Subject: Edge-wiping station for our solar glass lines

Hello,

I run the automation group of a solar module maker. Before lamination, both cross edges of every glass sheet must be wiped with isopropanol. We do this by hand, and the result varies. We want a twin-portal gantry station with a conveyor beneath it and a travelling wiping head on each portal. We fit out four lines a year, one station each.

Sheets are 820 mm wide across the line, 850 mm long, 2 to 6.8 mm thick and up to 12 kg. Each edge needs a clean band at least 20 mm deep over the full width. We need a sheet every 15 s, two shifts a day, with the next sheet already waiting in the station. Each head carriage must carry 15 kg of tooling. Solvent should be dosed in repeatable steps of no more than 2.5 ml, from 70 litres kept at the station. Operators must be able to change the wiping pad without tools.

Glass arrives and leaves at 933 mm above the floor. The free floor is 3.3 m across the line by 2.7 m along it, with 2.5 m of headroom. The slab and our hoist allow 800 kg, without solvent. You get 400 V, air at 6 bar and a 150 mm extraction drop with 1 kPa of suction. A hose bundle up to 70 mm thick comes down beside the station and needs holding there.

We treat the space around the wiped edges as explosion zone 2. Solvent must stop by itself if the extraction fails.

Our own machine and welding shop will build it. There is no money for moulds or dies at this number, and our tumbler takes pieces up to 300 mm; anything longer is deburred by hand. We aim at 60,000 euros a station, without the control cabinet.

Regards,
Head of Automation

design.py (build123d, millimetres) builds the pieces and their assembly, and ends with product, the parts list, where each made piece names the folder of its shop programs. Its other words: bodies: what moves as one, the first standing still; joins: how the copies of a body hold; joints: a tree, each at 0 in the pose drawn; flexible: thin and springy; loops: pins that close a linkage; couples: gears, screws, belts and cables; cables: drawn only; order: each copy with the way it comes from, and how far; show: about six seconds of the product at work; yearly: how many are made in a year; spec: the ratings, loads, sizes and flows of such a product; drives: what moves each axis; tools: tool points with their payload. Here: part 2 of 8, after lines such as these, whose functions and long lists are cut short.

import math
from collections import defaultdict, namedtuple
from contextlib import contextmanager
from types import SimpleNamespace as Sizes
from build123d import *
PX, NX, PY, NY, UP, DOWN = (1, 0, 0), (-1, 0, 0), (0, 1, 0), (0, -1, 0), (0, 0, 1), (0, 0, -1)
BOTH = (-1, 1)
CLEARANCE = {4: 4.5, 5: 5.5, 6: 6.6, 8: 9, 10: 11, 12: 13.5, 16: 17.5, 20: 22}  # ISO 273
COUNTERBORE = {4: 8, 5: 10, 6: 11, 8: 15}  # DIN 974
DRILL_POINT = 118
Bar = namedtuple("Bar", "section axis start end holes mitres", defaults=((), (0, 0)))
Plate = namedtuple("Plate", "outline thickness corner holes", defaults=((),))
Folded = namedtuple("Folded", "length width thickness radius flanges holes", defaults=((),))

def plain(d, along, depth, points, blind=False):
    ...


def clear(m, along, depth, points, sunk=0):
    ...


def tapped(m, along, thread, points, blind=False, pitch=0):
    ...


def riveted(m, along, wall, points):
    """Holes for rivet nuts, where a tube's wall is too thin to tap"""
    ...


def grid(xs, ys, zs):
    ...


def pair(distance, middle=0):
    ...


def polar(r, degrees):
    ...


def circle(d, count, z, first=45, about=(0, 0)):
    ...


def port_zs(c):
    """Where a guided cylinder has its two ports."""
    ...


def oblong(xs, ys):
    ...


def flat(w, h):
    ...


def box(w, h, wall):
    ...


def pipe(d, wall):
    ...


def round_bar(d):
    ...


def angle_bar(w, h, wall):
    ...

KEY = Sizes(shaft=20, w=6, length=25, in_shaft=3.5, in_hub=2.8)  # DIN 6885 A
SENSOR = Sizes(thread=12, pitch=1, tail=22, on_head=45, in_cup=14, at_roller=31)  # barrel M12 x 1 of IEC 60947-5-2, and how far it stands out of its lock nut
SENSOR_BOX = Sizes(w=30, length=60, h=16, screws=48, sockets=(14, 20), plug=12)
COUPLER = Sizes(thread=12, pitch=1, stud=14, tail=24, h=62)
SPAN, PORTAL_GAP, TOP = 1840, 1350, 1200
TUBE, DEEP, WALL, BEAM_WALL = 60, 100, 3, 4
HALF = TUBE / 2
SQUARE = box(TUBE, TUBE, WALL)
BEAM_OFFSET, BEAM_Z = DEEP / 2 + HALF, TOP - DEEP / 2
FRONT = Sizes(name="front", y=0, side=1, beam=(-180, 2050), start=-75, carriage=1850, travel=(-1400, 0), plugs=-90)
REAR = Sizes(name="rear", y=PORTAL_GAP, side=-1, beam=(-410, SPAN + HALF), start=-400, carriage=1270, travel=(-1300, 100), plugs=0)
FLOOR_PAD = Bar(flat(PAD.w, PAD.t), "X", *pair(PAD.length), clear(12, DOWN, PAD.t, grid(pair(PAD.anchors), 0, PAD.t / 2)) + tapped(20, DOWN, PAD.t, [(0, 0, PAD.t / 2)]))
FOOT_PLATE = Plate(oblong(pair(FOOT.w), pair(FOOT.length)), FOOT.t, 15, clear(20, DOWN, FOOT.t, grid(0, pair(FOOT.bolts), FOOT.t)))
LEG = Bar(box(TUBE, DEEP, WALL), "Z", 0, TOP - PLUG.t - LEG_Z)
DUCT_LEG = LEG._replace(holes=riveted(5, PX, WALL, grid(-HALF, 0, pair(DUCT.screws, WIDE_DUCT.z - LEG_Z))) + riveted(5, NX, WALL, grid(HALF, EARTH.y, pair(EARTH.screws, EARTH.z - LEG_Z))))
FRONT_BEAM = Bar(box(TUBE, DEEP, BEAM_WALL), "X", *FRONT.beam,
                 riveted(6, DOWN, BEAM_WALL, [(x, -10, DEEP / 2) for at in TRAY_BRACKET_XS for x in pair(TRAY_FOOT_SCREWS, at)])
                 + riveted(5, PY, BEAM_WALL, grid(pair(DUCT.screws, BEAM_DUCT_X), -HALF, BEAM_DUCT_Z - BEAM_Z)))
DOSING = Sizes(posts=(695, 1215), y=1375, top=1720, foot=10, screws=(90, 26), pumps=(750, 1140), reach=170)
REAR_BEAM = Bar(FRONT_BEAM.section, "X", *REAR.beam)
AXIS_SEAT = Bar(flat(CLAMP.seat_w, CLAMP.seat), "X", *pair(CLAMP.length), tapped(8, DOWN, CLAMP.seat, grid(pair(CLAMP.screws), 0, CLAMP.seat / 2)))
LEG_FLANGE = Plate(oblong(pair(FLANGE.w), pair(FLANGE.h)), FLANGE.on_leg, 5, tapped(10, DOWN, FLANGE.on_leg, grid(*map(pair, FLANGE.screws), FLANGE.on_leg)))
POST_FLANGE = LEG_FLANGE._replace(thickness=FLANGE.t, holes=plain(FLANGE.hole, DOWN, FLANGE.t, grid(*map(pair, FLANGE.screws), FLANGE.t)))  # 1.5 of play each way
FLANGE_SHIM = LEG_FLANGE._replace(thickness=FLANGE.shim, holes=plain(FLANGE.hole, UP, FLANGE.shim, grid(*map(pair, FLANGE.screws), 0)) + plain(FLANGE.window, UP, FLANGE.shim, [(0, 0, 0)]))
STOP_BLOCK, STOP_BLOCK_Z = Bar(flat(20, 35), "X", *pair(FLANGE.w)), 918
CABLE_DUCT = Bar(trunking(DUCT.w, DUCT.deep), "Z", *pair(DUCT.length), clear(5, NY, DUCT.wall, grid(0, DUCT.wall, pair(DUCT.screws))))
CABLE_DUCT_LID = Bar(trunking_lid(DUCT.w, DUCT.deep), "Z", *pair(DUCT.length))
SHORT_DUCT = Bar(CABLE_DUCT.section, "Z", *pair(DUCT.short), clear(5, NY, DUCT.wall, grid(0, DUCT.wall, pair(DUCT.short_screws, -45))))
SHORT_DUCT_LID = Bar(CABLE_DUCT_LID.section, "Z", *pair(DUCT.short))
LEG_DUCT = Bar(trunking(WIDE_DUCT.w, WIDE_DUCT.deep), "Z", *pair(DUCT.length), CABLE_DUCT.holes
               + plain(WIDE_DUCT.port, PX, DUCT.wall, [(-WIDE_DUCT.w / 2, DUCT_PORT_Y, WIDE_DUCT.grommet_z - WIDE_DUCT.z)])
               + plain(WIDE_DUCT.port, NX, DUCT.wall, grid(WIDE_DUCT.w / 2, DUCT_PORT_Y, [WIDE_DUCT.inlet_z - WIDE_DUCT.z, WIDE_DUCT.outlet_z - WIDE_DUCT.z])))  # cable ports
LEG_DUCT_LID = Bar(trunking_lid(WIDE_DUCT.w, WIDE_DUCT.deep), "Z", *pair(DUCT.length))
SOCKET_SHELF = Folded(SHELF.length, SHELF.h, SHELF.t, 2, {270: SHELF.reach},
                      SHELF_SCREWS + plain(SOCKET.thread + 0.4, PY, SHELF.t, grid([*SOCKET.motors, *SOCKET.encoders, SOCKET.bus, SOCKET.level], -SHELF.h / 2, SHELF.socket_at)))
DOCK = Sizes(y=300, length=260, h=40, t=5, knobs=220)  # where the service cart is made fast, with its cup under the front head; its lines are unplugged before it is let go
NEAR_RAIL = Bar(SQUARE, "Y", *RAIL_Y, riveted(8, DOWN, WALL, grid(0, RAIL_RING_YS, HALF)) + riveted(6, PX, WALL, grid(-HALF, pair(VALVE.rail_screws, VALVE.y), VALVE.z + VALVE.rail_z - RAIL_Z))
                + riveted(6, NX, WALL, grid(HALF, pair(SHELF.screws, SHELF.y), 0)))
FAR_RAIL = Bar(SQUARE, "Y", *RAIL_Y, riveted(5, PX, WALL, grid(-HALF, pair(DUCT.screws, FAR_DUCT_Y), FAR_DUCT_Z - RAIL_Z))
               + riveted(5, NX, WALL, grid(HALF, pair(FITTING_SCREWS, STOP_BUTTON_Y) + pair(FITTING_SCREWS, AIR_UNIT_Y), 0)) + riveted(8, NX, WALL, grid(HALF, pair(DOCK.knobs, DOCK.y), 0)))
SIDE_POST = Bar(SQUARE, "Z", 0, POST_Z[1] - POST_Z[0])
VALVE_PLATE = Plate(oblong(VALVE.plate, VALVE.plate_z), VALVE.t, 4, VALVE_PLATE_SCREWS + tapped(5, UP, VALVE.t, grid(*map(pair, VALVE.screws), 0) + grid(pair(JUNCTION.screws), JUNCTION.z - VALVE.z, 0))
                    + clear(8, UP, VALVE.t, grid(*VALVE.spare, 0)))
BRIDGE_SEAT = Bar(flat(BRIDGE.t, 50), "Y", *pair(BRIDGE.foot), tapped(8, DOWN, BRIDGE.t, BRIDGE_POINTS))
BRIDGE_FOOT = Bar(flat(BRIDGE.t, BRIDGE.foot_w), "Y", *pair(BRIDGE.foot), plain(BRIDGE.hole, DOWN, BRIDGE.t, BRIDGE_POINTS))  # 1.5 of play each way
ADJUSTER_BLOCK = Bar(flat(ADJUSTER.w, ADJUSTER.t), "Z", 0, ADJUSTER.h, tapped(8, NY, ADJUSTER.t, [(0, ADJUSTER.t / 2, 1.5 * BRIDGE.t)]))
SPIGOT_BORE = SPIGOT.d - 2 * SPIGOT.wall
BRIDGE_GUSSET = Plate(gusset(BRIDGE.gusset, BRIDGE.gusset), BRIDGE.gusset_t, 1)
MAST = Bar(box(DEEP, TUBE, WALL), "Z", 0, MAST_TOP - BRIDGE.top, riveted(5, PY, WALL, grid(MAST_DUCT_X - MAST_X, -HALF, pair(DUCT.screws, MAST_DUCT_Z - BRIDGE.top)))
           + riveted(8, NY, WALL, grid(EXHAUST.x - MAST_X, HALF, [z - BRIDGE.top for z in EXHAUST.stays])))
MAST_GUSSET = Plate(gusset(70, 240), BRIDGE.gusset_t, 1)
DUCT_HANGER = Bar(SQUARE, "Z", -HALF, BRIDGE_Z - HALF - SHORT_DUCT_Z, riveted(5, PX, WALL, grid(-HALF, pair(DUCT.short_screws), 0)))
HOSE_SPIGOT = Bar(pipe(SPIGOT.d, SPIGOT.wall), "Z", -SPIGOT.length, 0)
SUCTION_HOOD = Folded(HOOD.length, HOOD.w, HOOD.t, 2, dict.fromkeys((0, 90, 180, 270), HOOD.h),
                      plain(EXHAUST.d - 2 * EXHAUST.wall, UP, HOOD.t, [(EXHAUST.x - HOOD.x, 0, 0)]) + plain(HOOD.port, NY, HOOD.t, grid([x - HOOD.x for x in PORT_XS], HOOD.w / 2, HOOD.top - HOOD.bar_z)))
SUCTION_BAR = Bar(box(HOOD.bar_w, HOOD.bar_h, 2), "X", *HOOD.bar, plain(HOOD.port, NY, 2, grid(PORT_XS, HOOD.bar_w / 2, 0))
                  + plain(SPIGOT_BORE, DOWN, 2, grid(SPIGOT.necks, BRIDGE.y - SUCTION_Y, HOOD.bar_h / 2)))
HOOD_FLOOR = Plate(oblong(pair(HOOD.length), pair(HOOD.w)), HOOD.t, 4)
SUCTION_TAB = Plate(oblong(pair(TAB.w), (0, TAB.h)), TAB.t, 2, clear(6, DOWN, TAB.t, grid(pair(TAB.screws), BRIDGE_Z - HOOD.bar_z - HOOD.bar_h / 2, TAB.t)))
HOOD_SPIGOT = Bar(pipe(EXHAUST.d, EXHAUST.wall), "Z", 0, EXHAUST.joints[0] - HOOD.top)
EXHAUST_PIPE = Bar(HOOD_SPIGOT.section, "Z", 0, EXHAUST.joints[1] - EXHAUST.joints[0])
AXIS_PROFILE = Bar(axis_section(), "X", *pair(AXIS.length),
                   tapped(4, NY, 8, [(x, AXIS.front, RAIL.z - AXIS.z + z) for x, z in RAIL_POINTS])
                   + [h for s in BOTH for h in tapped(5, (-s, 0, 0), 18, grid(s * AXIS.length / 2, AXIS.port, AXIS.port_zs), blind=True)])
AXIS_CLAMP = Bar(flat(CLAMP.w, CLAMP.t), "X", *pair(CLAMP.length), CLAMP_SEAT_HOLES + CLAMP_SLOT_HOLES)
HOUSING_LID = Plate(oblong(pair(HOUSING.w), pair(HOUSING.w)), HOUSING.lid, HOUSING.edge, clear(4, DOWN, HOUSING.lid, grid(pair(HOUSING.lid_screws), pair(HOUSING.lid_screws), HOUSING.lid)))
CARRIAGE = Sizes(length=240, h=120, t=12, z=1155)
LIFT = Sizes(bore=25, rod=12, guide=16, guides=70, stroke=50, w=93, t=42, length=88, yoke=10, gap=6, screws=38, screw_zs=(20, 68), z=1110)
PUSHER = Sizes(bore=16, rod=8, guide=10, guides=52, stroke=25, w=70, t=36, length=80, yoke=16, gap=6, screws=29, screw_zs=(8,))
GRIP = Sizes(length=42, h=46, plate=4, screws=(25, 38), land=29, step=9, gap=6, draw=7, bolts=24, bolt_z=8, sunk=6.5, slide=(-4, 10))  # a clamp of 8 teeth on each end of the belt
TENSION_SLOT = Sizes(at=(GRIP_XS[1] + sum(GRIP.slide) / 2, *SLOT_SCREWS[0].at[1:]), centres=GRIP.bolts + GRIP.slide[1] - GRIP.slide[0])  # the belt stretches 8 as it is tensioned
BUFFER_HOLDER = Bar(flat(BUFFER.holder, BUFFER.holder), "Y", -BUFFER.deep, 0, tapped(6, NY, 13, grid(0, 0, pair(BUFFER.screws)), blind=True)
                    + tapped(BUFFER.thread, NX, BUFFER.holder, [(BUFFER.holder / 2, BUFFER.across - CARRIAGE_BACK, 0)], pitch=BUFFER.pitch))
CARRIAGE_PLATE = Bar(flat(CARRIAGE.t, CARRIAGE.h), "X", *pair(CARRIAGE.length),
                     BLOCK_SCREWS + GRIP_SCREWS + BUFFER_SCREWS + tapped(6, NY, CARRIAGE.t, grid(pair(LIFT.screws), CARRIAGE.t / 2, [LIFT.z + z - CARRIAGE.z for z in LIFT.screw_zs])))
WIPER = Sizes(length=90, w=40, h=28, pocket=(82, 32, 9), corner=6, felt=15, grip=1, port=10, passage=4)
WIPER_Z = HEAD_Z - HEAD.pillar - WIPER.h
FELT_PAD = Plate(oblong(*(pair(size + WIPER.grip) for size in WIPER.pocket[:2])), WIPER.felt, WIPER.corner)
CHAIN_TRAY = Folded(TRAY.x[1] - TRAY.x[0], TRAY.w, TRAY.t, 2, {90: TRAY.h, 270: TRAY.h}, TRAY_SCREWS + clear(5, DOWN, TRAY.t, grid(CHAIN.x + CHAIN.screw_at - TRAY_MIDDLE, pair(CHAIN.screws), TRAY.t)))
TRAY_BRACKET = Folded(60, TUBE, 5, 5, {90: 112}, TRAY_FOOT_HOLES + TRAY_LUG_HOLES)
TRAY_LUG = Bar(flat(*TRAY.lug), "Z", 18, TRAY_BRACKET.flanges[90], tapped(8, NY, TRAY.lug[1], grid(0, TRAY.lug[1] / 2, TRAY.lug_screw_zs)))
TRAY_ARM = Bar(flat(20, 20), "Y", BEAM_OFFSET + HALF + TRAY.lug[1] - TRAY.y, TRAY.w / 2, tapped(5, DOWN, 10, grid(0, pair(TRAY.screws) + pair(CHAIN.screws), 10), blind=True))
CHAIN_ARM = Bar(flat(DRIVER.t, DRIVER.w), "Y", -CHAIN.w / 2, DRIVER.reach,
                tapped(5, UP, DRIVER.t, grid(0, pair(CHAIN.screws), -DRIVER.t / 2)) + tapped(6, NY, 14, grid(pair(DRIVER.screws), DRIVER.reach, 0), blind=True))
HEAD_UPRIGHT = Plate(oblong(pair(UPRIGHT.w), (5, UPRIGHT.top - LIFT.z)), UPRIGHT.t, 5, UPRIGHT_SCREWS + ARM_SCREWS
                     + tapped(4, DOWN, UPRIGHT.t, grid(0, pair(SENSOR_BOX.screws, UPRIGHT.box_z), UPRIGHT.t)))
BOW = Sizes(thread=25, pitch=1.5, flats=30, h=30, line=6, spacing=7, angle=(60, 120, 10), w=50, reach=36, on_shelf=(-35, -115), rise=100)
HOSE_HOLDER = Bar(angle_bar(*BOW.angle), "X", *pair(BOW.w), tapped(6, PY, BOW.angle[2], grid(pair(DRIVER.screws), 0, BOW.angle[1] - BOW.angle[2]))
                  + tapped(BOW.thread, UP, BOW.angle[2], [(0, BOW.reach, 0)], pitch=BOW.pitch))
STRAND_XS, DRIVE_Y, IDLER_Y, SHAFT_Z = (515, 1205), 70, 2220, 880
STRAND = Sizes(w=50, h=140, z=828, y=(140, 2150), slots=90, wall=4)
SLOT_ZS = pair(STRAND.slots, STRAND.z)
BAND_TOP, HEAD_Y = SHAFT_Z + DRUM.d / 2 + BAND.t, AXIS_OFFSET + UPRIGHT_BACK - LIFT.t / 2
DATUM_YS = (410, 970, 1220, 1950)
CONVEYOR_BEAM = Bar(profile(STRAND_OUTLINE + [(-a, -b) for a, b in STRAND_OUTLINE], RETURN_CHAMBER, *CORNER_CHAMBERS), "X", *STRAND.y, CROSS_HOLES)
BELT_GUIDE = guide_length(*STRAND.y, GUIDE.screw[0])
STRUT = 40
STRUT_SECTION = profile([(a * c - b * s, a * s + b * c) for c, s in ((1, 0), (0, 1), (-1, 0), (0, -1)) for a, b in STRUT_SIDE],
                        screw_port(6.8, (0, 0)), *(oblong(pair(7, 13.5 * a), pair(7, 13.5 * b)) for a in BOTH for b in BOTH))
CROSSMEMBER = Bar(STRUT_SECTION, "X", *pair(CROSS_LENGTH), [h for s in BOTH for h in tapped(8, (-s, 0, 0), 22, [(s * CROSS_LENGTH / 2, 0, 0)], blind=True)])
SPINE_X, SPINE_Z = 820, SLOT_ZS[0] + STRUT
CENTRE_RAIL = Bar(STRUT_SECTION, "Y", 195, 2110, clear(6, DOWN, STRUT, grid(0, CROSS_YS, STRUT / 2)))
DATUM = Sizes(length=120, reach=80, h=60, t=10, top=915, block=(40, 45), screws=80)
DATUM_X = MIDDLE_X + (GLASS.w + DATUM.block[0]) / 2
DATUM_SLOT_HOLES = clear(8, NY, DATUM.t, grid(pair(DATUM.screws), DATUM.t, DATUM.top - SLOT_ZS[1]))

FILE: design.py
DATUM_BLOCK_HOLES = clear(6, DOWN, DATUM.t, grid(pair(DATUM.screws), DATUM_X - STRAND_XS[1] - STRAND.w / 2, DATUM.t))
DATUM_BRACKET = Bar(angle_bar(DATUM.reach, DATUM.h, DATUM.t), "X", *pair(DATUM.length), DATUM_SLOT_HOLES + DATUM_BLOCK_HOLES)
DATUM_BLOCK = Bar(flat(*DATUM.block), "X", *pair(DATUM.length), tapped(6, UP, 18, grid(pair(DATUM.screws), 0, -DATUM.block[1] / 2), blind=True), (0, -45))  # the mitre leads the glass in
EYE = Sizes(w=20, length=32, h=70, foot=6, screw=27)
EYE_HOLE = clear(6, DOWN, EYE.foot, [(0, EYE.screw, EYE.foot)])
# The rear head parks over a pan at the far end of its travel; it is mopped out when the felt is changed
PAN = Sizes(x=REAR.carriage + REAR.travel[1], y=sum(DATUM_YS[1:3]) / 2, ends=(-95, 70), w=100, h=40, basin=(116, 76, 25), corner=12)
DRIP_PAN = Bar(flat(PAN.w, PAN.h), "X", *PAN.ends, tapped(6, DOWN, 18, grid(DATUM_X - PAN.x, pair(DATUM.screws), PAN.h / 2), blind=True))
# Under each cross edge lies a trough. Its rod, 1.5 under the belts' top, backs thin glass against the felt. Its nozzles draw the vapour down past the edge:
# at 1 kPa in the hood 0.025 m3/s, which is 0.3 m/s on the wet band
TROUGH = Sizes(length=540, w=60, h=40, wall=2, nozzle=10, nozzles=25, pitch=20, row=-18, spigot=150, rod=18, rod_screws=(-230, 0, 230), foot=(20, 30, 100), foot_screws=82)
TROUGH_Z = SPINE_Z + STRUT / 2 + TROUGH.foot[1] + TROUGH.h / 2
SUCTION_TROUGH = Bar(box(TROUGH.w, TROUGH.h, TROUGH.wall), "X", *pair(TROUGH.length), riveted(5, DOWN, TROUGH.wall, grid(TROUGH.rod_screws, 0, TROUGH.h / 2))
                     + plain(SPIGOT_BORE, UP, TROUGH.wall, [(TROUGH.spigot, 0, -TROUGH.h / 2)])
                     + plain(TROUGH.nozzle, DOWN, TROUGH.wall, grid([TROUGH.pitch * (k - TROUGH.nozzles // 2) for k in range(TROUGH.nozzles)], TROUGH.row, TROUGH.h / 2)))
TROUGH_FOOT = Bar(flat(TROUGH.foot[1], TROUGH.foot[0]), "Y", *pair(TROUGH.foot[2]), clear(6, DOWN, TROUGH.foot[1], grid(0, pair(TROUGH.foot_screws), TROUGH.foot[1] / 2)))
BACKING_ROD = Bar(round_bar(TROUGH.rod), "X", *pair(TROUGH.length), clear(5, DOWN, TROUGH.rod, grid(TROUGH.rod_screws, 0, TROUGH.rod / 2), sunk=8))

# ======================================================================== Dosing stand

DOSING_OFFSET = DOSING.y - PORTAL_GAP + BEAM_OFFSET
DOSING_FOOT = Plate(oblong(pair(120), (-HALF, DOSING_OFFSET + 40)), DOSING.foot, 5, clear(8, DOWN, DOSING.foot, grid(*map(pair, DOSING.screws), DOSING.foot)) + plain(16, DOWN, DOSING.foot, [(0, DOSING_OFFSET, DOSING.foot)]))
DOSING_SEAT = Bar(flat(45, DOSING.foot), "X", *pair(120), tapped(8, DOWN, DOSING.foot, grid(*map(pair, DOSING.screws), DOSING.foot / 2)))
DOSING_POST = Bar(SQUARE, "Z", 0, DOSING.top - TUBE - TOP - 2 * DOSING.foot)
KNOB = Sizes(d=50, h=14, neck=20, neck_h=16, lobes=6, stud=18)
REGULATOR = Sizes(x=832, w=30, port_z=28, port=12, h=130)  # keeps 1.5 bar under the pistons of both metering cylinders, as their return spring
DOSING_BEAM = Bar(SQUARE, "X", DOSING.posts[0] - HALF, DOSING.posts[1] + HALF, [h for x in DOSING.pumps for h in riveted(6, DOWN, WALL, grid(pair(80, x), pair(30), HALF))]
                  + riveted(8, DOWN, WALL, [(REGULATOR.x, 0, HALF)]))

# A metering unit hangs under each shelf, and its sizes count from the shelf's underside. A compact cylinder drives a plunger of 16 through 10, which gives 2 ml a stroke.
# The container's pump refills the chamber through one check valve; the other opens at 3 bar, above that pump's 2
METER = Sizes(face=-58.5, plate=10, bracket=(170, 340, 12), bracket_screws=(-70, -30), cover=(190, 365, 120), cover_screws=260, sight=(24, 8), sight_at=(43, -126),
              axis=(-80, -56), block=(40, 56), screws=42, yoke_z=-97, yoke_h=25, body_z=-230, body_h=100, body_screws=70, outlet_z=40, passage=5)
COMPACT = Sizes(bore=20, rod=10, stroke=10, w=36, length=47, screws=22, nose=6, stud=14, port_zs=(8, 39), port=14)  # ISO 21287
PLUNGER = Sizes(d=16, length=82, lead_in=(1, 3), chamber=42, seal=(20, 3.3), gland=4, gland_screws=(26, 22))
CHECK = Sizes(thread=10, pitch=1, stud=8, h=30)
COMPACT_POINTS = [(at, at) for at in pair(COMPACT.screws)]
COMPACT_SCREWS = clear(4, DOWN, COMPACT.length, [(*at, COMPACT.length) for at in COMPACT_POINTS])
YOKE_SCREWS, BODY_SCREWS = (clear(5, PX, METER.block[0], grid(-METER.block[0] / 2, pair(METER.screws), zs)) for zs in (METER.yoke_h / 2, pair(METER.body_screws, METER.body_h / 2)))
METERING_YOKE = Bar(flat(*METER.block), "Z", 0, METER.yoke_h, YOKE_SCREWS + plain(PLUNGER.d + 2, DOWN, METER.yoke_h, [(0, 0, METER.yoke_h)])
                    + tapped(4, DOWN, 11, [(*at, METER.yoke_h) for at in COMPACT_POINTS], blind=True))
CHECK_SEATS = [h for at, way in (((0, 0, 0), UP), ((0, METER.block[1] / 2, METER.outlet_z), NY)) for h in tapped(CHECK.thread, way, CHECK.stud + 2, [at], blind=True, pitch=CHECK.pitch)]
METERING_BODY = Bar(flat(*METER.block), "Z", 0, METER.body_h, BODY_SCREWS + plain(METER.passage, UP, METER.body_h - PLUNGER.chamber, [CHECK_SEATS[0].at])
                    + plain(METER.passage - 1, NY, METER.block[1] / 2, [CHECK_SEATS[1].at], blind=True) + CHECK_SEATS + tapped(4, DOWN, 10, grid(*map(pair, PLUNGER.gland_screws), METER.body_h), blind=True))
GLAND_SCREWS = clear(4, DOWN, PLUNGER.gland, grid(*map(pair, PLUNGER.gland_screws), PLUNGER.gland))
SEAL_PLATE = Plate(oblong(*map(pair, METER.block)), PLUNGER.gland, 2, GLAND_SCREWS + plain(PLUNGER.d + 0.5, DOWN, PLUNGER.gland, [(0, 0, PLUNGER.gland)]))
PLUNGER_HOLE = tapped(8, DOWN, COMPACT.stud + 3, [(0, 0, PLUNGER.length)], blind=True)
STACK_POINTS = [(METER.axis[1] + h.at[1], z + h.at[2]) for holes, z in ((YOKE_SCREWS, METER.yoke_z), (BODY_SCREWS, METER.body_z)) for h in holes]
COVER_SCREWS = clear(5, UP, 1.5, grid(0, pair(METER.cover_screws), 0))
PUMP_COVER = Folded(*METER.cover[:2], 1.5, 2, {0: METER.cover[2], 180: METER.cover[2]}, COVER_SCREWS + clear(5, UP, 1.5, [(y, z + METER.cover[1] / 2, 0) for y, z in STACK_POINTS]))
PUMP_BRACKET = Plate(oblong(pair(METER.bracket[0]), (-METER.bracket[1], 0)), METER.bracket[2], 3,
                     tapped(5, UP, METER.bracket[2], [(*at, 0) for at in STACK_POINTS] + grid(0, pair(METER.cover_screws, -METER.cover[1] / 2), 0))
                     + tapped(6, NY, 18, grid(METER.bracket_screws, 0, METER.bracket[2] / 2), blind=True))

# On each shelf a rod holds the delivery hose up in a bow. A cross clamp carries the arm, and the star knob at the arm's end clamps the hose's guide tube
GALLOWS = Sizes(x=-22, ys=(8, 56), rod=20, h=480, foot=70, foot_h=60, foot_screws=48, set_z=40, clamp=30, clamp_ends=(-20, 32), arm_z=335, arm_x=19, arm=10, arm_ys=(-76, 94),
                head_y=-56, head=(30, 20, 60), guide_y=-42, guide=12, guide_zs=(-75, 25))
ROD_FOOT_HOLES = tapped(6, UP, 13, grid(0, pair(GALLOWS.foot_screws), 0), blind=True) + tapped(6, NX, 26, [(GALLOWS.foot / 2, 0, GALLOWS.set_z)])
HOSE_ROD = Bar(round_bar(GALLOWS.rod), "Z", 0, GALLOWS.h)
CROSS_CLAMP = Bar(flat(GALLOWS.clamp, GALLOWS.clamp), "X", *GALLOWS.clamp_ends, plain(GALLOWS.rod + 0.2, DOWN, GALLOWS.clamp, [(0, 0, GALLOWS.clamp / 2)])
                  + plain(GALLOWS.arm + 0.2, NY, GALLOWS.clamp, [(GALLOWS.arm_x, GALLOWS.clamp / 2, 0)])
                  + tapped(6, PX, 11, [(GALLOWS.clamp_ends[0], 0, 0)]) + tapped(6, DOWN, 11, [(GALLOWS.arm_x, 0, GALLOWS.clamp / 2)]))
HOSE_ARM = Bar(round_bar(GALLOWS.arm), "Y", *GALLOWS.arm_ys)
ARM_SOCKET = GALLOWS.head_y - GALLOWS.arm_ys[0]
ARM_HEAD = Bar(flat(*GALLOWS.head[:2]), "Y", -GALLOWS.head[2], 0, plain(GALLOWS.arm + 0.2, NY, ARM_SOCKET + 1, [(0, 0, 0)], blind=True)
               + plain(GALLOWS.guide + 0.2, DOWN, GALLOWS.head[0], [(0, GALLOWS.guide_y, GALLOWS.head[0] / 2)])
               + tapped(6, DOWN, 11, [(0, -ARM_SOCKET / 2, GALLOWS.head[0] / 2)]) + tapped(8, PY, 14, [(0, -GALLOWS.head[2], 0)]))
GUIDE_TUBE = Bar(pipe(GALLOWS.guide, 2), "Z", *GALLOWS.guide_zs)
SHELF_FRAME_HOLES = clear(6, DOWN, METER.plate, grid(pair(80), pair(30, -DOSING.reach), METER.plate))
SHELF_BRACKET_HOLES = clear(6, DOWN, METER.plate, grid(METER.face + METER.bracket[2] / 2, METER.bracket_screws, METER.plate))
SHELF_FOOT_HOLES = clear(6, UP, METER.plate, grid(GALLOWS.x, sorted({y for at in GALLOWS.ys for y in pair(GALLOWS.foot_screws, at)}), 0))  # two places for the rod's foot
SHELF_COUPLER_SEAT = tapped(COUPLER.thread, DOWN, METER.plate, [(44, -120, METER.plate)], pitch=COUPLER.pitch)
PUMP_SHELF = Plate(oblong((-66, 60), (-DOSING.reach - HALF, METER.cover[0] / 2)), METER.plate, 5, SHELF_FRAME_HOLES + SHELF_BRACKET_HOLES + SHELF_FOOT_HOLES + SHELF_COUPLER_SEAT
                   + tapped(BOW.thread, DOWN, METER.plate, [(*BOW.on_shelf, METER.plate)], pitch=BOW.pitch))

# ======================================================================== Solvent container

TANK = Sizes(x=-187, y=818, w=290, length=530, h=610, t=2, floor=4, flange=95, gasket=4, gasket_w=8, squeeze=1.2, rim=20, rim_t=4, skirt=18, gap=2, spare_holes=(240, -338))
LID_Z = TANK.floor + TANK.h + TANK.rim_t + TANK.gasket - TANK.squeeze + TANK.t  # lid and pump press the foam by their weight
HANDLE = Sizes(span=132, apart=464, h=48, w=24, bar=16)
PUMP = Sizes(at=(49, 82), base=120, base_h=36, d=104, h=370, bolts=90, port_z=20, cap=112, cap_h=40, tube=20, socket=15, cord=2.5, groove=(24, 3.3), seal_z=7, lead_in=(0.9, 3))
FILLER = Sizes(at=(-41, -118), d=54, rise=46, reach=92, heading=225, cap=66, cap_h=60)
LEVEL_AT = (95, 190)
BALL_VALVE = Sizes(thread=16, pitch=1.5, stub=12, at=125, length=215, lever=112, stem=24)
TANK_ANCHOR_XS, TANK_BAR_Y = pair(170), -TANK.length / 2 - 35
TANK_WALL = Folded(TANK.length - TANK.t, TANK.h, TANK.t, 2, {0: TANK.w})
TANK_FLOOR = Plate(oblong(pair(TANK.w), (-TANK.length / 2 - TANK.flange, TANK.length / 2)), TANK.floor, 2, clear(12, DOWN, TANK.floor, grid(TANK_ANCHOR_XS, TANK_BAR_Y, TANK.floor))
                   + clear(10, DOWN, TANK.floor, grid(pair(TANK.spare_holes[0]), TANK.spare_holes[1], TANK.floor)))
TANK_BAR = Bar(flat(30, 12), "X", *pair(220), clear(12, DOWN, 12, grid(TANK_ANCHOR_XS, 0, 6)))


def under_lid(x, y, z=TANK.t):
    return x, -y, z


LID_HANDLE_HOLES = clear(8, DOWN, TANK.t, grid(pair(HANDLE.span), pair(HANDLE.apart), TANK.t))
LID_PUMP_HOLES = clear(6, DOWN, TANK.t, [under_lid(*p) for p in circle(PUMP.bolts, 4, TANK.t, about=PUMP.at)])
TANK_LID = Folded(TANK.w + 2 * (TANK.gap + TANK.t), TANK.length + 2 * (TANK.gap + TANK.t), TANK.t, 2, dict.fromkeys((0, 90, 180, 270), TANK.skirt),
                  LID_HANDLE_HOLES + LID_PUMP_HOLES + plain(PUMP.tube + 0.2, DOWN, TANK.t, [under_lid(*PUMP.at)])
                  + plain(FILLER.d - 4, DOWN, TANK.t, [under_lid(*FILLER.at)]) + clear(12, DOWN, TANK.t, [under_lid(*LEVEL_AT)]))
SUCTION_TUBE = Bar(pipe(PUMP.tube, 1.5), "Z", -590, PUMP.socket)

# ======================================================================== Column

PILLAR = Sizes(x=-468, y=1465, w=160, wall=4, top=2200, base=520, t=15, anchors=460, gusset_t=10, pad=(106, 140), pad_at=(-20, 1463))
HOLDER = Sizes(length=105, w=60, h=80, y=-40, zs=(1218, 1462, 1690, 2130), screws=50, stud=16, rail_x=62, rail=(1180, 2150))
# Two holders carry a trumpet for a hose package, each in a split ring
TRUMPET = Sizes(d=120, h=126, waist=92, straight=50, wall=6, rim=5, rib=102, rib_h=4)
TRUMPET_RING = Sizes(d=124, h=26, play=0.4, ears=160, ear_t=14, screws=142, foot=76, foot_t=16, foot_screws=40, plate=(120, 12))
PEG = Sizes(d=25, length=45, thread=28, stud=40)
# The bundle's weight hangs in a woven grip, whose eye is screwed to the top holder
SUPPORT = Sizes(d=70, wall=1, length=300, drop=55, eye=30, eye_bore=13, eye_t=8, strand=5, reach=TRUMPET_RING.plate[1] + TRUMPET_RING.foot)
COLUMN_BASE = Plate(oblong(pair(PILLAR.base), pair(PILLAR.base)), PILLAR.t, 8, clear(12, DOWN, PILLAR.t, grid(pair(PILLAR.anchors), pair(PILLAR.anchors), PILLAR.t)))
COLUMN = Bar(box(PILLAR.w, PILLAR.w, PILLAR.wall), "Z", 0, PILLAR.top - PILLAR.t, riveted(8, NX, PILLAR.wall, [(PILLAR.w / 2, HOLDER.y, z) for at in HOLDER.zs for z in pair(HOLDER.screws, at - PILLAR.t)]))
COLUMN_CORNER = math.sqrt(2) * (PILLAR.w / 2 - COLUMN.section["r"]) + COLUMN.section["r"]
COLUMN_GUSSET = Plate([(0, 0), (180, 0), (180, 190), (38, 1035), (0, 1035)], PILLAR.gusset_t, 1)
COLUMN_CAP = Plate(oblong(pair(PILLAR.w - 4), pair(PILLAR.w - 4)), 5, 8)
COLUMN_PAD = Plate(oblong(*map(pair, PILLAR.pad)), 12, 3, tapped(8, DOWN, 12, grid(pair(76), pair(106), 12)))
HOLDER_SCREWS = clear(8, NX, HOLDER.length, grid(HOLDER.length, 0, pair(HOLDER.screws)), sunk=31)
HOLDER_RAIL_HOLE = clear(6, PY, HOLDER.w, [(HOLDER.rail_x, -HOLDER.w / 2, 0)], sunk=9)
HOLDER_BLOCK = Bar(flat(HOLDER.w, HOLDER.h), "X", 0, HOLDER.length, HOLDER_SCREWS + HOLDER_RAIL_HOLE + tapped(12, NX, 18, [(HOLDER.length, 0, 0)], blind=True)
                   + tapped(6, NX, 15, grid(HOLDER.length, pair(TRUMPET_RING.foot_screws), 0), blind=True))
HOLDER_PLATE = Bar(flat(TRUMPET_RING.plate[1], HOLDER.w), "Z", *pair(TRUMPET_RING.plate[0]), clear(6, NX, TRUMPET_RING.plate[1], grid(TRUMPET_RING.plate[1] / 2, pair(TRUMPET_RING.foot_screws), 0)))
COLUMN_RAIL = Bar(STRUT_SECTION, "Z", 0, HOLDER.rail[1] - HOLDER.rail[0])
RING_EAR_HOLES = clear(6, NX, TRUMPET_RING.ear_t, grid(TRUMPET_RING.ear_t, pair(TRUMPET_RING.screws), 0))
RING_FOOT_HOLES = [h._replace(sink=13) for h in clear(6, PX, TRUMPET_RING.foot, grid(0, pair(TRUMPET_RING.foot_screws), 0), sunk=TRUMPET_RING.foot - TRUMPET_RING.foot_t)]  # for ISO 7089 washers
PEG_HOLE = tapped(12, UP, PEG.thread, [(0, 0, 0)], blind=True)

# ======================================================================== Service cart and cleaning station

CART = Sizes(x=1935, y=290, z=106, deck=(430, 310), deck_at=(1985, 305), t=10, castors=(340, 210), jacks=370, post_y=255, arm=(-100, 410), arm_z=480, arm_holes=(255, 28), riser=50, seat=210, screws=170)
CASTOR = Sizes(plate=60, screws=44, wheel=80, w=24, t=3, trail=25, race=40, crown=(-16, -10), pin=12)
CART_DECK = Plate(oblong(*map(pair, CART.deck)), CART.t, 10, tapped(12, DOWN, CART.t, grid(pair(CART.jacks), 0, CART.t))
                  + plain(12, DOWN, CART.t, [(CART.x - CART.deck_at[0], CART.post_y - CART.deck_at[1], CART.t)])
                  + tapped(6, UP, CART.t, [at for x, y, _ in grid(*map(pair, CART.castors), 0) for at in grid(pair(CASTOR.screws, x), pair(CASTOR.screws, y), 0)]))
CASTOR_HOLES = clear(6, UP, CASTOR.t, grid(pair(CASTOR.screws), pair(CASTOR.screws), -CASTOR.t))
CART_POST = Bar(SQUARE, "Z", 0, CART.arm_z - HALF - CART.z - CART.t)
CART_ARM = Bar(SQUARE, "Y", *CART.arm, riveted(6, DOWN, WALL, grid(0, pair(CART.screws), HALF)) + clear(8, PX, WALL, grid(-HALF, CART.arm_holes[0], pair(CART.arm_holes[1]))))
CART_RISER = Bar(flat(CART.riser, 100), "Y", *pair(CART.seat), clear(6, DOWN, CART.riser, grid(0, pair(CART.screws), CART.riser / 2)))
DOCK_BAR = Bar(flat(DOCK.h, DOCK.t), "Y", *pair(DOCK.length), plain(11, NX, DOCK.t, grid(DOCK.t / 2, pair(DOCK.knobs), 0)))

# The pedestal is a channel, open at the back. The waste bottle stands in it, and two holes give sight of it
PEDESTAL = Sizes(x=SPAN + HALF + DOCK.t, y=278, w=110, deep=100, t=4, foot=5, top=10, sight=20, sight_zs=(716, 811))
BOTTLE = Sizes(d=84, h=235, shoulder=195, neck=36, x=50)
# The parked front head dips its felt into the cup. Solvent is flushed through it, a light barrier counts the drops, and a scraper strips the dirt off its face.
# Sizes count from the felt's middle, and from the underside of the station's base
STATION = Sizes(x=FRONT.carriage, y=HEAD_Y, z=850, base=12, screws=((80, 112), (32, 60)), drain=(40, 12), hose=6)
CUP = Sizes(length=132, w=90, h=83, basin=(102, 62, 58), corner=11, notch=(52, 44, 38), notch_at=(59, -3.5), screws=((-56, 10), pair(70)), barrier=(0, 35), lid=4, window=(98, 48),
            cheek=(100, 14, 20), cheek_screws=70)  # of antistatic acetal, as is the drip pan
SCRAPER = Sizes(x=94, y=-44, z=49, t=12, screws=30, tip=-44, blade=18, bite=1, post=(75, 12), cover=(84, 124, 76), cover_t=1.5)
SOLENOID = Sizes(length=64, w=18, h=24, screws=52, ports=20)
DRAIN = Sizes(thread=6, stud=12, flats=10, h=18, bore=3)
PEDESTAL_ZS = (CART.arm_z + HALF + CART.riser + PEDESTAL.foot, STATION.z - PEDESTAL.top)
PEDESTAL_FOOT = Plate(oblong(pair(2 * (CART.x - PEDESTAL.x)), pair(CART.seat)), PEDESTAL.foot, 4, clear(6, DOWN, PEDESTAL.foot, grid(0, pair(CART.screws), PEDESTAL.foot)))
PEDESTAL_CHANNEL = Folded(PEDESTAL.w, PEDESTAL_ZS[1] - PEDESTAL_ZS[0], PEDESTAL.t, 5, {0: PEDESTAL.deep, 180: PEDESTAL.deep},
                          plain(PEDESTAL.sight, UP, PEDESTAL.t, grid(0, [z - sum(PEDESTAL_ZS) / 2 for z in PEDESTAL.sight_zs], 0)))
PEDESTAL_XS, PEDESTAL_YS = (PEDESTAL.x - STATION.x, PEDESTAL.x - STATION.x + PEDESTAL.deep), pair(PEDESTAL.w, PEDESTAL.y - STATION.y)
PEDESTAL_TOP = Plate(oblong(PEDESTAL_XS, PEDESTAL_YS), PEDESTAL.top, 9, tapped(6, DOWN, PEDESTAL.top, grid(*STATION.screws, PEDESTAL.top)) + plain(14, DOWN, PEDESTAL.top, [(*STATION.drain, PEDESTAL.top)]))
STATION_SCREWS, CUP_SCREWS = clear(6, DOWN, STATION.base, grid(*STATION.screws, STATION.base)), clear(6, UP, STATION.base, grid(*CUP.screws, 0))
SCRAPER_POST_Y, COVER_Y = SCRAPER.y - PUSHER.length - SCRAPER.post[1] / 2, -(CUP.w + SCRAPER.cover[1]) / 2 - 1
SCRAPER_POST_SCREWS = clear(6, UP, STATION.base, grid(pair(SOLENOID.screws, SCRAPER.x), SCRAPER_POST_Y, 0))
COVER_XS, COVER_END = pair(SCRAPER.cover[0], SCRAPER.x), COVER_Y - SCRAPER.cover[1] / 2
STATION_BASE = Plate([(-CUP.length / 2, -CUP.w / 2), (COVER_XS[0], -CUP.w / 2), (COVER_XS[0], COVER_END), (COVER_XS[1], COVER_END), (COVER_XS[1], PEDESTAL_YS[1]), (PEDESTAL_XS[0], PEDESTAL_YS[1]),
                      (PEDESTAL_XS[0], CUP.w / 2), (-CUP.length / 2, CUP.w / 2)], STATION.base, 2, STATION_SCREWS + CUP_SCREWS + SCRAPER_POST_SCREWS + plain(14, UP, STATION.base, [(*STATION.drain, 0)]))
CHEEK_YS = pair(CUP.w - CUP.cheek[1])
BARRIER_SEATS = [h for s in BOTH for h in tapped(SENSOR.thread, (0, -s, 0), SENSOR.in_cup, [(CUP.barrier[0], s * CUP.w / 2, CUP.barrier[1])], pitch=SENSOR.pitch)]
DRAIN_SEAT = tapped(DRAIN.thread, UP, CUP.h - CUP.basin[2], [(*STATION.drain, 0)])
DRIP_CUP = Bar(flat(CUP.length, CUP.w), "Z", 0, CUP.h, BARRIER_SEATS + tapped(6, UP, 15, grid(*CUP.screws, 0), blind=True) + DRAIN_SEAT
               + tapped(5, DOWN, 14, grid(pair(CUP.cheek_screws), CHEEK_YS, CUP.h), blind=True) + tapped(4, PX, 10.2, grid(-CUP.length / 2, 0, pair(SENSOR_BOX.screws, CUP.barrier[1])), blind=True))
CUP_LID = Plate(oblong(pair(CUP.length), pair(CUP.w)), CUP.lid, 2, clear(5, DOWN, CUP.lid, grid(pair(CUP.cheek_screws), CHEEK_YS, CUP.lid)))
SPLASH_CHEEK = Bar(flat(*CUP.cheek[1:]), "X", *pair(CUP.cheek[0]), clear(5, DOWN, CUP.cheek[2], grid(pair(CUP.cheek_screws), 0, CUP.cheek[2] / 2), sunk=6))
SCRAPER_TOP = WIPER_Z + WIPER.pocket[2] - WIPER.felt - LIFT.stroke + SCRAPER.bite - STATION.z
SCRAPER_XS, SCRAPER_LOW = pair(PUSHER.t - 8, SCRAPER.x), 2 * SCRAPER.z - SCRAPER_TOP + 4
SCRAPER_BLADE = Plate([(SCRAPER.tip, SCRAPER_TOP - SCRAPER.blade), (SCRAPER_XS[0], SCRAPER_TOP - SCRAPER.blade), (SCRAPER_XS[0], SCRAPER_LOW), (SCRAPER_XS[1], SCRAPER_LOW), (SCRAPER_XS[1], SCRAPER_TOP),
                       (SCRAPER.tip, SCRAPER_TOP)], SCRAPER.t, 3, clear(6, UP, SCRAPER.t, grid(SCRAPER.x, pair(SCRAPER.screws, SCRAPER.z), 0)))
SCRAPER_CYLINDER_SCREWS = clear(5, PY, SCRAPER.post[1], grid(0, -SCRAPER.post[1] / 2, pair(PUSHER.screws, SCRAPER.z - STATION.base)))
SCRAPER_POST = Bar(flat(*SCRAPER.post), "Z", 0, SCRAPER.cover[2] - SCRAPER.cover_t,
                   SCRAPER_CYLINDER_SCREWS + plain(8, PY, SCRAPER.post[1], [(0, -SCRAPER.post[1] / 2, SCRAPER.z - STATION.base)])  # for the reed switches' lead
                   + tapped(6, UP, 15, grid(pair(SOLENOID.screws), 0, 0), blind=True) + tapped(4, DOWN, 12, grid(pair(SOLENOID.screws), 0, SCRAPER.cover[2] - SCRAPER.cover_t), blind=True))
STATION_COVER = Folded(*SCRAPER.cover[:2], SCRAPER.cover_t, 2, {0: SCRAPER.cover[2], 180: SCRAPER.cover[2]}, clear(4, UP, SCRAPER.cover_t, grid(pair(SOLENOID.screws), COVER_Y - SCRAPER_POST_Y, 0))
                       + plain(16, UP, SCRAPER.cover_t, grid(0, [COVER_Y - SCRAPER.y + z for z in port_zs(PUSHER)], 0)))
SOLENOID_SCREWS = clear(4, DOWN, SOLENOID.h, grid(pair(SOLENOID.screws), 0, SOLENOID.h))

# ======================================================================== Roller units
# Each is a tracking wheel that the glass turns; a sensor counts the teeth of its pulse wheel, and so reports a sheet that slips or jams.
# They are taken off for the move. In use, the foot of each is screwed to the side slot of one of the three crossmembers, which sets the wheel's crown level with the belts

ROLLER = Sizes(tube=(70, 40, 110), foot=4, foot_screws=30, ties=(12, (22, 88)), arm=(40, 10), z=55, reach=120, d=70, w=18, bore=8.1, sunk=8.5, sleeve=(12, 40), play=0.5, screws=22, block=(50, 30, 27), block_screws=36,
               holder=(15, 36), holder_y=70, cover=(60, 68, 2), low=88, tall=165)
ROLLER_PLACES = ((-622, 622, -33, 1, "Roller housing"), (-507, 551, -36, 1, "Tall roller housing"), (-596, 349, -14, -1, "Roller housing"))  # x, y, heading, hand
PULSE = Sizes(d=50, root=32, teeth=6, t=10)
ROLLER_SIDE = ROLLER.tube[0] / 2
WHEEL_X = ROLLER_SIDE + ROLLER.arm[1] + ROLLER.play
PULSE_X = WHEEL_X - ROLLER.sleeve[1] - PULSE.t / 2
ROLLER_POST = Bar(box(*ROLLER.tube[:2], WALL), "Z", ROLLER.foot, ROLLER.tube[2], [h for s in BOTH for h in riveted(5, (-s, 0, 0), WALL, grid(s * ROLLER_SIDE, 0, pair(ROLLER.screws, ROLLER.z)))]
                  + plain(8, PY, WALL, grid(ROLLER.ties[0], -ROLLER.tube[1] / 2, ROLLER.ties[1])))
ROLLER_FOOT = Plate(oblong(*map(pair, ROLLER.tube[:2])), ROLLER.foot, 2 * WALL,
                    clear(6, UP, ROLLER.foot, grid(pair(ROLLER.foot_screws), ROLLER.reach + ROLLER.d / 2 - (BAND_TOP - SLOT_ZS[0]), 0)))  # for hammer nuts M6 in slot 8
ROLLER_POST_SCREWS, ROLLER_HOLDER_SCREWS, ROLLER_BLOCK_SCREWS = (clear(5, NX, ROLLER.arm[1], grid(ROLLER.arm[1] / 2, ys, zs), sunk=5.5)
                                                                 for ys, zs in ((0, pair(ROLLER.screws)), (ROLLER.holder_y, pair(ROLLER.screws)), (pair(ROLLER.block_screws, ROLLER.reach), 0)))
ROLLER_ARM = Bar(flat(*ROLLER.arm), "Y", -14, ROLLER.reach + ROLLER.cover[0] / 2,
                 ROLLER_POST_SCREWS + ROLLER_HOLDER_SCREWS + ROLLER_BLOCK_SCREWS + plain(ROLLER.sleeve[0] + 2, NX, ROLLER.arm[1], [(ROLLER.arm[1] / 2, ROLLER.reach, 0)]))
ROLLER_BLOCK = Bar(flat(*ROLLER.block[:2]), "X", -ROLLER.block[2], 0, plain(ROLLER.sleeve[0] + 0.2, NX, ROLLER.block[2], [(0, 0, 0)]) + tapped(5, NX, 16, grid(0, pair(ROLLER.block_screws), 0), blind=True))
PULSE_SEAT = tapped(SENSOR.thread, PY, ROLLER.holder[0], [(PULSE_X, -ROLLER.holder[0] / 2, 0)], pitch=SENSOR.pitch)
SENSOR_HOLDER = Bar(flat(*ROLLER.holder), "X", -12, ROLLER_SIDE, PULSE_SEAT + tapped(5, NX, 14, grid(ROLLER_SIDE, 0, pair(ROLLER.screws)), blind=True))
PULSE_WHEEL = Plate([polar(d / 2, 360 / PULSE.teeth * k + turn) for k in range(PULSE.teeth) for d, turn in ((PULSE.root, -20), (PULSE.d, -12), (PULSE.d, 12), (PULSE.root, 20))], PULSE.t, 1.5,
                    tapped(8, UP, PULSE.t, [(0, 0, 0)]))
ROLLER_HOUSING, TALL_ROLLER_HOUSING = (Folded(h, ROLLER.cover[0], ROLLER.cover[2], 2, dict.fromkeys(walls, ROLLER.cover[1]), clear(5, UP, ROLLER.cover[2], grid(ROLLER.z - h / 2, pair(ROLLER.block_screws), 0))
                                              + plain(ROLLER.sleeve[0] + 2, UP, ROLLER.cover[2], [(ROLLER.z - h / 2, 0, 0)])) for h, walls in ((ROLLER.low, [0]), (ROLLER.tall, [0, 90])))
LEAD_PLUG = Sizes(d=12, length=42, places=((-686, 700, 195), (-394, 525, -5), (-470, 290, -50)))  # x, y, heading

# ======================================================================== Features that many pieces share

STANDING, HANGING = (Align.CENTER, Align.CENTER, Align.MIN), (Align.CENTER, Align.CENTER, Align.MAX)
ACROSS = {"X": Plane.YZ, "Y": Plane.ZX, "Z": Plane.XY}


def polygon(points):
    return Face(Wire.make_polygon(points if sum(a[0] * b[1] - a[1] * b[0] for a, b in zip(points, points[1:] + points[:1])) > 0 else points[::-1]))


def section(bar):
    """The sketch of a bar's section, at its first end."""
    s = Sizes(**bar.section)
    with BuildSketch(ACROSS[bar.axis].offset(bar.start)) as sketch:
        if s.type == "rect":
            Rectangle(s.w, s.h)
        elif s.type == "box":
            RectangleRounded(s.w, s.h, s.r)
            RectangleRounded(s.w - 2 * s.wall, s.h - 2 * s.wall, s.r - s.wall, mode=Mode.SUBTRACT)
        elif s.type == "round":
            Circle(s.d / 2)
        elif s.type == "tube":
            Circle(s.d / 2)
            Circle(s.d / 2 - s.wall, mode=Mode.SUBTRACT)
        elif s.type == "angle":
            Polygon((0, 0), (s.w, 0), (s.w, s.wall), (s.wall, s.wall), (s.wall, s.h), (0, s.h), align=None)
        else:
            add(polygon(s.outline))
            for void in s.holes:
                add(polygon(void), mode=Mode.SUBTRACT)
    return sketch.sketch


def outline(plate):
    with BuildSketch() as sketch:
        add(polygon(plate.outline))
        fillet(sketch.vertices(), plate.corner)
    return sketch.sketch


def web_limits(sheet):
    """The flat between a folded sheet's bends; a flange is named by the heading of its edge."""
    back = {heading: (sheet.radius + sheet.thickness) * (heading in sheet.flanges) for heading in (0, 90, 180, 270)}
    return (-sheet.length / 2 + back[180], sheet.length / 2 - back[0]), (-sheet.width / 2 + back[270], sheet.width / 2 - back[90])


def flange_root(sheet, heading):
    """Where a flange leaves the web, anticlockwise; beside another flange it stops short, as a relief."""
    corners, k = oblong(*web_limits(sheet)), heading // 90
    a, b, along = Vector(corners[(k + 1) % 4]), Vector(corners[(k + 2) % 4]), Vector(polar(1, heading + 90))
    return a + along * ((heading - 90) % 360 in sheet.flanges), b - along * ((heading + 90) % 360 in sheet.flanges)


def web(sheet):
    return polygon(oblong(*web_limits(sheet)))


def fold(sheet):
    outer = sheet.radius + sheet.thickness
    for heading, height in sheet.flanges.items():
        a, b = flange_root(sheet, heading)
        with BuildSketch(Plane(b, x_dir=Vector(polar(1, heading)), z_dir=a - b), mode=Mode.PRIVATE) as bend:
            with Locations((0, outer)):
                Circle(outer)
                Circle(sheet.radius, mode=Mode.SUBTRACT)
            Rectangle(outer, outer, align=Align.MIN, mode=Mode.INTERSECT)
            with Locations((sheet.radius, outer)):
                Rectangle(sheet.thickness, height - outer, align=Align.MIN)
        extrude(bend.sketch, (a - b).length)


def rod(d, at, along, length, mode=Mode.ADD):
    with Locations(Plane(at, z_dir=along)):
        Cylinder(d / 2, length, align=STANDING, mode=mode)


def disc(d, z0, z1, mode=Mode.ADD):
    rod(d, (0, 0, z0), UP, z1 - z0, mode)


def bore(d, z0, z1):
    disc(d, z0, z1, Mode.SUBTRACT)


def block(xs, ys, zs, mode=Mode.ADD):
    with Locations((min(xs), min(ys), min(zs))):
        Box(abs(xs[1] - xs[0]), abs(ys[1] - ys[0]), abs(zs[1] - zs[0]), align=Align.MIN, mode=mode)


def drill(holes):
    for h in holes:
        for d, depth in ((h.d, h.depth), (h.tap, h.thread), (h.sink, h.sink_depth)):
            if d:
                rod(d, h.at, h.along, depth, Mode.SUBTRACT)
        if h.blind:
            with Locations(Plane(Vector(h.at) + Vector(h.along) * h.depth, z_dir=h.along)):
                Cone(h.d / 2, 0, h.d / 2 / math.tan(math.radians(DRILL_POINT / 2)), align=STANDING, mode=Mode.SUBTRACT)


def half_section(points):
    """The sketch of a turned piece, from its corners as (diameter, z)."""
    return Plane.XZ * polygon([(d / 2, z) for d, z in points])


def keyseat(z, key=KEY, mode=Mode.SUBTRACT):
    with BuildSketch(Plane.YZ.offset(key.shaft / 2 - key.in_shaft), mode=Mode.PRIVATE) as seat:
        with Locations((0, z)):
            SlotOverall(key.length, key.w, rotation=90)
    extrude(seat.sketch, key.w, mode=mode)


def keyed_bore(z0, z1, key=KEY, play=0.02):
    bore(key.shaft + play, z0, z1)
    block((0, key.shaft / 2 + key.in_hub), pair(key.w), (z0, z1), Mode.SUBTRACT)


# ======================================================================== Made pieces


def make_floor_pad():
    with BuildPart() as part:
        extrude(section(FLOOR_PAD), FLOOR_PAD.end - FLOOR_PAD.start)
        drill(FLOOR_PAD.holes)
    return part.part


def make_foot_plate():
    with BuildPart() as part:
        extrude(outline(FOOT_PLATE), FOOT_PLATE.thickness)
        drill(FOOT_PLATE.holes)
    return part.part


def make_leg():
    with BuildPart() as part:
        extrude(section(LEG), LEG.end)
    return part.part


def make_duct_leg():
    with BuildPart() as part:
        extrude(section(DUCT_LEG), DUCT_LEG.end)
        drill(DUCT_LEG.holes)
    return part.part


def make_front_beam():
    with BuildPart() as part:
        extrude(section(FRONT_BEAM), FRONT_BEAM.end - FRONT_BEAM.start)
        drill(FRONT_BEAM.holes)
    return part.part


def make_rear_beam():
    with BuildPart() as part:
        extrude(section(REAR_BEAM), REAR_BEAM.end - REAR_BEAM.start)
    return part.part


def make_axis_seat():
    with BuildPart() as part:
        extrude(section(AXIS_SEAT), AXIS_SEAT.end - AXIS_SEAT.start)
        drill(AXIS_SEAT.holes)
    return part.part


def make_leg_flange():
    with BuildPart() as part:
        extrude(outline(LEG_FLANGE), LEG_FLANGE.thickness)
        drill(LEG_FLANGE.holes)
    return part.part


def make_post_flange():
    with BuildPart() as part:
        extrude(outline(POST_FLANGE), POST_FLANGE.thickness)
        drill(POST_FLANGE.holes)
    return part.part


def make_flange_shim():
    with BuildPart() as part:
        extrude(outline(FLANGE_SHIM), FLANGE_SHIM.thickness)
        drill(FLANGE_SHIM.holes)
    return part.part


def make_stop_block():
    with BuildPart() as part:
        extrude(section(STOP_BLOCK), STOP_BLOCK.end - STOP_BLOCK.start)
    return part.part

def make_cable_duct():
    with BuildPart() as part:
        extrude(section(CABLE_DUCT), CABLE_DUCT.end - CABLE_DUCT.start)
        drill(CABLE_DUCT.holes)
    return part.part


def make_cable_duct_lid():
    with BuildPart() as part:
        extrude(section(CABLE_DUCT_LID), CABLE_DUCT_LID.end - CABLE_DUCT_LID.start)
    return part.part


def make_short_duct():
    with BuildPart() as part:
        extrude(section(SHORT_DUCT), SHORT_DUCT.end - SHORT_DUCT.start)
        drill(SHORT_DUCT.holes)
    return part.part


def make_short_duct_lid():
    with BuildPart() as part:
        extrude(section(SHORT_DUCT_LID), SHORT_DUCT_LID.end - SHORT_DUCT_LID.start)
    return part.part


def make_leg_duct():
    with BuildPart() as part:
        extrude(section(LEG_DUCT), LEG_DUCT.end - LEG_DUCT.start)
        drill(LEG_DUCT.holes)
    return part.part


def make_leg_duct_lid():
    with BuildPart() as part:
        extrude(section(LEG_DUCT_LID), LEG_DUCT_LID.end - LEG_DUCT_LID.start)
    return part.part


def make_near_rail():
    with BuildPart() as part:
        extrude(section(NEAR_RAIL), NEAR_RAIL.end - NEAR_RAIL.start)
        drill(NEAR_RAIL.holes)
    return part.part


def make_far_rail():
    with BuildPart() as part:
        extrude(section(FAR_RAIL), FAR_RAIL.end - FAR_RAIL.start)
        drill(FAR_RAIL.holes)
    return part.part


def make_side_post():
    with BuildPart() as part:
        extrude(section(SIDE_POST), SIDE_POST.end)
    return part.part


def make_valve_plate():
    with BuildPart() as part:
        extrude(outline(VALVE_PLATE), VALVE_PLATE.thickness)
        drill(VALVE_PLATE.holes)
    return part.part


def make_socket_shelf():
    with BuildPart() as part:
        extrude(web(SOCKET_SHELF), SOCKET_SHELF.thickness)
        fold(SOCKET_SHELF)
        drill(SOCKET_SHELF.holes)
    return part.part


def make_bridge_seat():
    with BuildPart() as part:
        extrude(section(BRIDGE_SEAT), BRIDGE_SEAT.end - BRIDGE_SEAT.start)
        drill(BRIDGE_SEAT.holes)
    return part.part


def make_bridge_foot():
    with BuildPart() as part:
        extrude(section(BRIDGE_FOOT), BRIDGE_FOOT.end - BRIDGE_FOOT.start)
        drill(BRIDGE_FOOT.holes)
    return part.part


def make_adjuster_block():
    with BuildPart() as part:
        extrude(section(ADJUSTER_BLOCK), ADJUSTER_BLOCK.end - ADJUSTER_BLOCK.start)
        drill(ADJUSTER_BLOCK.holes)
    return part.part


def make_bridge_gusset():
    with BuildPart() as part:
        extrude(outline(BRIDGE_GUSSET), BRIDGE_GUSSET.thickness)
    return part.part


def make_mast():
    with BuildPart() as part:
        extrude(section(MAST), MAST.end)
        drill(MAST.holes)
    return part.part


def make_mast_gusset():
    with BuildPart() as part:
        extrude(outline(MAST_GUSSET), MAST_GUSSET.thickness)
    return part.part


def make_duct_hanger():
    with BuildPart() as part:
        extrude(section(DUCT_HANGER), DUCT_HANGER.end - DUCT_HANGER.start)
        drill(DUCT_HANGER.holes)
    return part.part


def make_suction_hood():
    with BuildPart() as part:
        extrude(web(SUCTION_HOOD), SUCTION_HOOD.thickness)
        fold(SUCTION_HOOD)
        drill(SUCTION_HOOD.holes)
    return part.part


def make_suction_bar():
    with BuildPart() as part:
        extrude(section(SUCTION_BAR), SUCTION_BAR.end - SUCTION_BAR.start)
        drill(SUCTION_BAR.holes)
    return part.part


def make_hood_floor():
    with BuildPart() as part:
        extrude(outline(HOOD_FLOOR), HOOD_FLOOR.thickness)
        drill(HOOD_FLOOR.holes)
    return part.part


def make_suction_tab():
    with BuildPart() as part:
        extrude(outline(SUCTION_TAB), SUCTION_TAB.thickness)
        drill(SUCTION_TAB.holes)
    return part.part


def make_hood_spigot():
    with BuildPart() as part:
        extrude(section(HOOD_SPIGOT), HOOD_SPIGOT.end)
    return part.part


def make_hose_spigot():
    with BuildPart() as part:
        extrude(section(HOSE_SPIGOT), HOSE_SPIGOT.end - HOSE_SPIGOT.start)
    return part.part


def make_suction_trough():
    with BuildPart() as part:
        extrude(section(SUCTION_TROUGH), SUCTION_TROUGH.end - SUCTION_TROUGH.start)
        drill(SUCTION_TROUGH.holes)
    return part.part


def make_trough_foot():
    with BuildPart() as part:
        extrude(section(TROUGH_FOOT), TROUGH_FOOT.end - TROUGH_FOOT.start)
        drill(TROUGH_FOOT.holes)
    return part.part


def make_backing_rod():
    with BuildPart() as part:
        extrude(section(BACKING_ROD), BACKING_ROD.end - BACKING_ROD.start)
        drill(BACKING_ROD.holes)
    return part.part


def make_exhaust_pipe():
    with BuildPart() as part:
        extrude(section(EXHAUST_PIPE), EXHAUST_PIPE.end)
    return part.part


def make_axis_profile():
    with BuildPart() as part:
        extrude(section(AXIS_PROFILE), AXIS_PROFILE.end - AXIS_PROFILE.start)
        drill(AXIS_PROFILE.holes)
    return part.part


def make_axis_clamp():
    with BuildPart() as part:
        extrude(section(AXIS_CLAMP), AXIS_CLAMP.end - AXIS_CLAMP.start)
        drill(AXIS_CLAMP.holes)
    return part.part


def make_housing_lid():
    with BuildPart() as part:
        extrude(outline(HOUSING_LID), HOUSING_LID.thickness)
        drill(HOUSING_LID.holes)
    return part.part


def make_carriage_plate():
    with BuildPart() as part:
        extrude(section(CARRIAGE_PLATE), CARRIAGE_PLATE.end - CARRIAGE_PLATE.start)
        for width, depth in ((COUNTERBORE[6], GRIP.sunk), (CLEARANCE[6], CARRIAGE.t)):
            with BuildSketch(Plane(TENSION_SLOT.at, x_dir=PX, z_dir=NY)):
                SlotCenterToCenter(TENSION_SLOT.centres, width)
            extrude(amount=depth, mode=Mode.SUBTRACT)
        drill(CARRIAGE_PLATE.holes)
    return part.part


def make_buffer_holder():
    with BuildPart() as part:
        extrude(section(BUFFER_HOLDER), BUFFER_HOLDER.end - BUFFER_HOLDER.start)
        drill(BUFFER_HOLDER.holes)
    return part.part


def make_felt_pad():
    with BuildPart() as part:
        extrude(outline(FELT_PAD), FELT_PAD.thickness)
    return part.part


def make_head_upright():
    with BuildPart() as part:
        extrude(outline(HEAD_UPRIGHT), HEAD_UPRIGHT.thickness)
        drill(HEAD_UPRIGHT.holes)
    return part.part


def make_chain_arm():
    with BuildPart() as part:
        extrude(section(CHAIN_ARM), CHAIN_ARM.end - CHAIN_ARM.start)
        drill(CHAIN_ARM.holes)
    return part.part


def make_hose_holder():
    with BuildPart() as part:
        extrude(section(HOSE_HOLDER), HOSE_HOLDER.end - HOSE_HOLDER.start)
        drill(HOSE_HOLDER.holes)
    return part.part


def make_chain_tray():
    with BuildPart() as part:
        extrude(web(CHAIN_TRAY), CHAIN_TRAY.thickness)
        fold(CHAIN_TRAY)
        drill(CHAIN_TRAY.holes)
    return part.part


def make_tray_bracket():
    with BuildPart() as part:
        extrude(web(TRAY_BRACKET), TRAY_BRACKET.thickness)
        fold(TRAY_BRACKET)
        drill(TRAY_BRACKET.holes)
    return part.part


def make_tray_lug():
    with BuildPart() as part:
        extrude(section(TRAY_LUG), TRAY_LUG.end - TRAY_LUG.start)
        drill(TRAY_LUG.holes)
    return part.part


def make_tray_arm():
    with BuildPart() as part:
        extrude(section(TRAY_ARM), TRAY_ARM.end - TRAY_ARM.start)
        drill(TRAY_ARM.holes)
    return part.part


def make_conveyor_beam():
    with BuildPart() as part:
        extrude(section(CONVEYOR_BEAM), CONVEYOR_BEAM.end - CONVEYOR_BEAM.start)
        drill(CONVEYOR_BEAM.holes)
    return part.part


def make_belt_guide():
    with BuildPart() as part:
        extrude(section(BELT_GUIDE), BELT_GUIDE.end - BELT_GUIDE.start)
        drill(BELT_GUIDE.holes)
    return part.part


def make_crossmember():
    with BuildPart() as part:
        extrude(section(CROSSMEMBER), CROSSMEMBER.end - CROSSMEMBER.start)
        drill(CROSSMEMBER.holes)
    return part.part


def make_centre_rail():
    with BuildPart() as part:
        extrude(section(CENTRE_RAIL), CENTRE_RAIL.end - CENTRE_RAIL.start)
        drill(CENTRE_RAIL.holes)
    return part.part
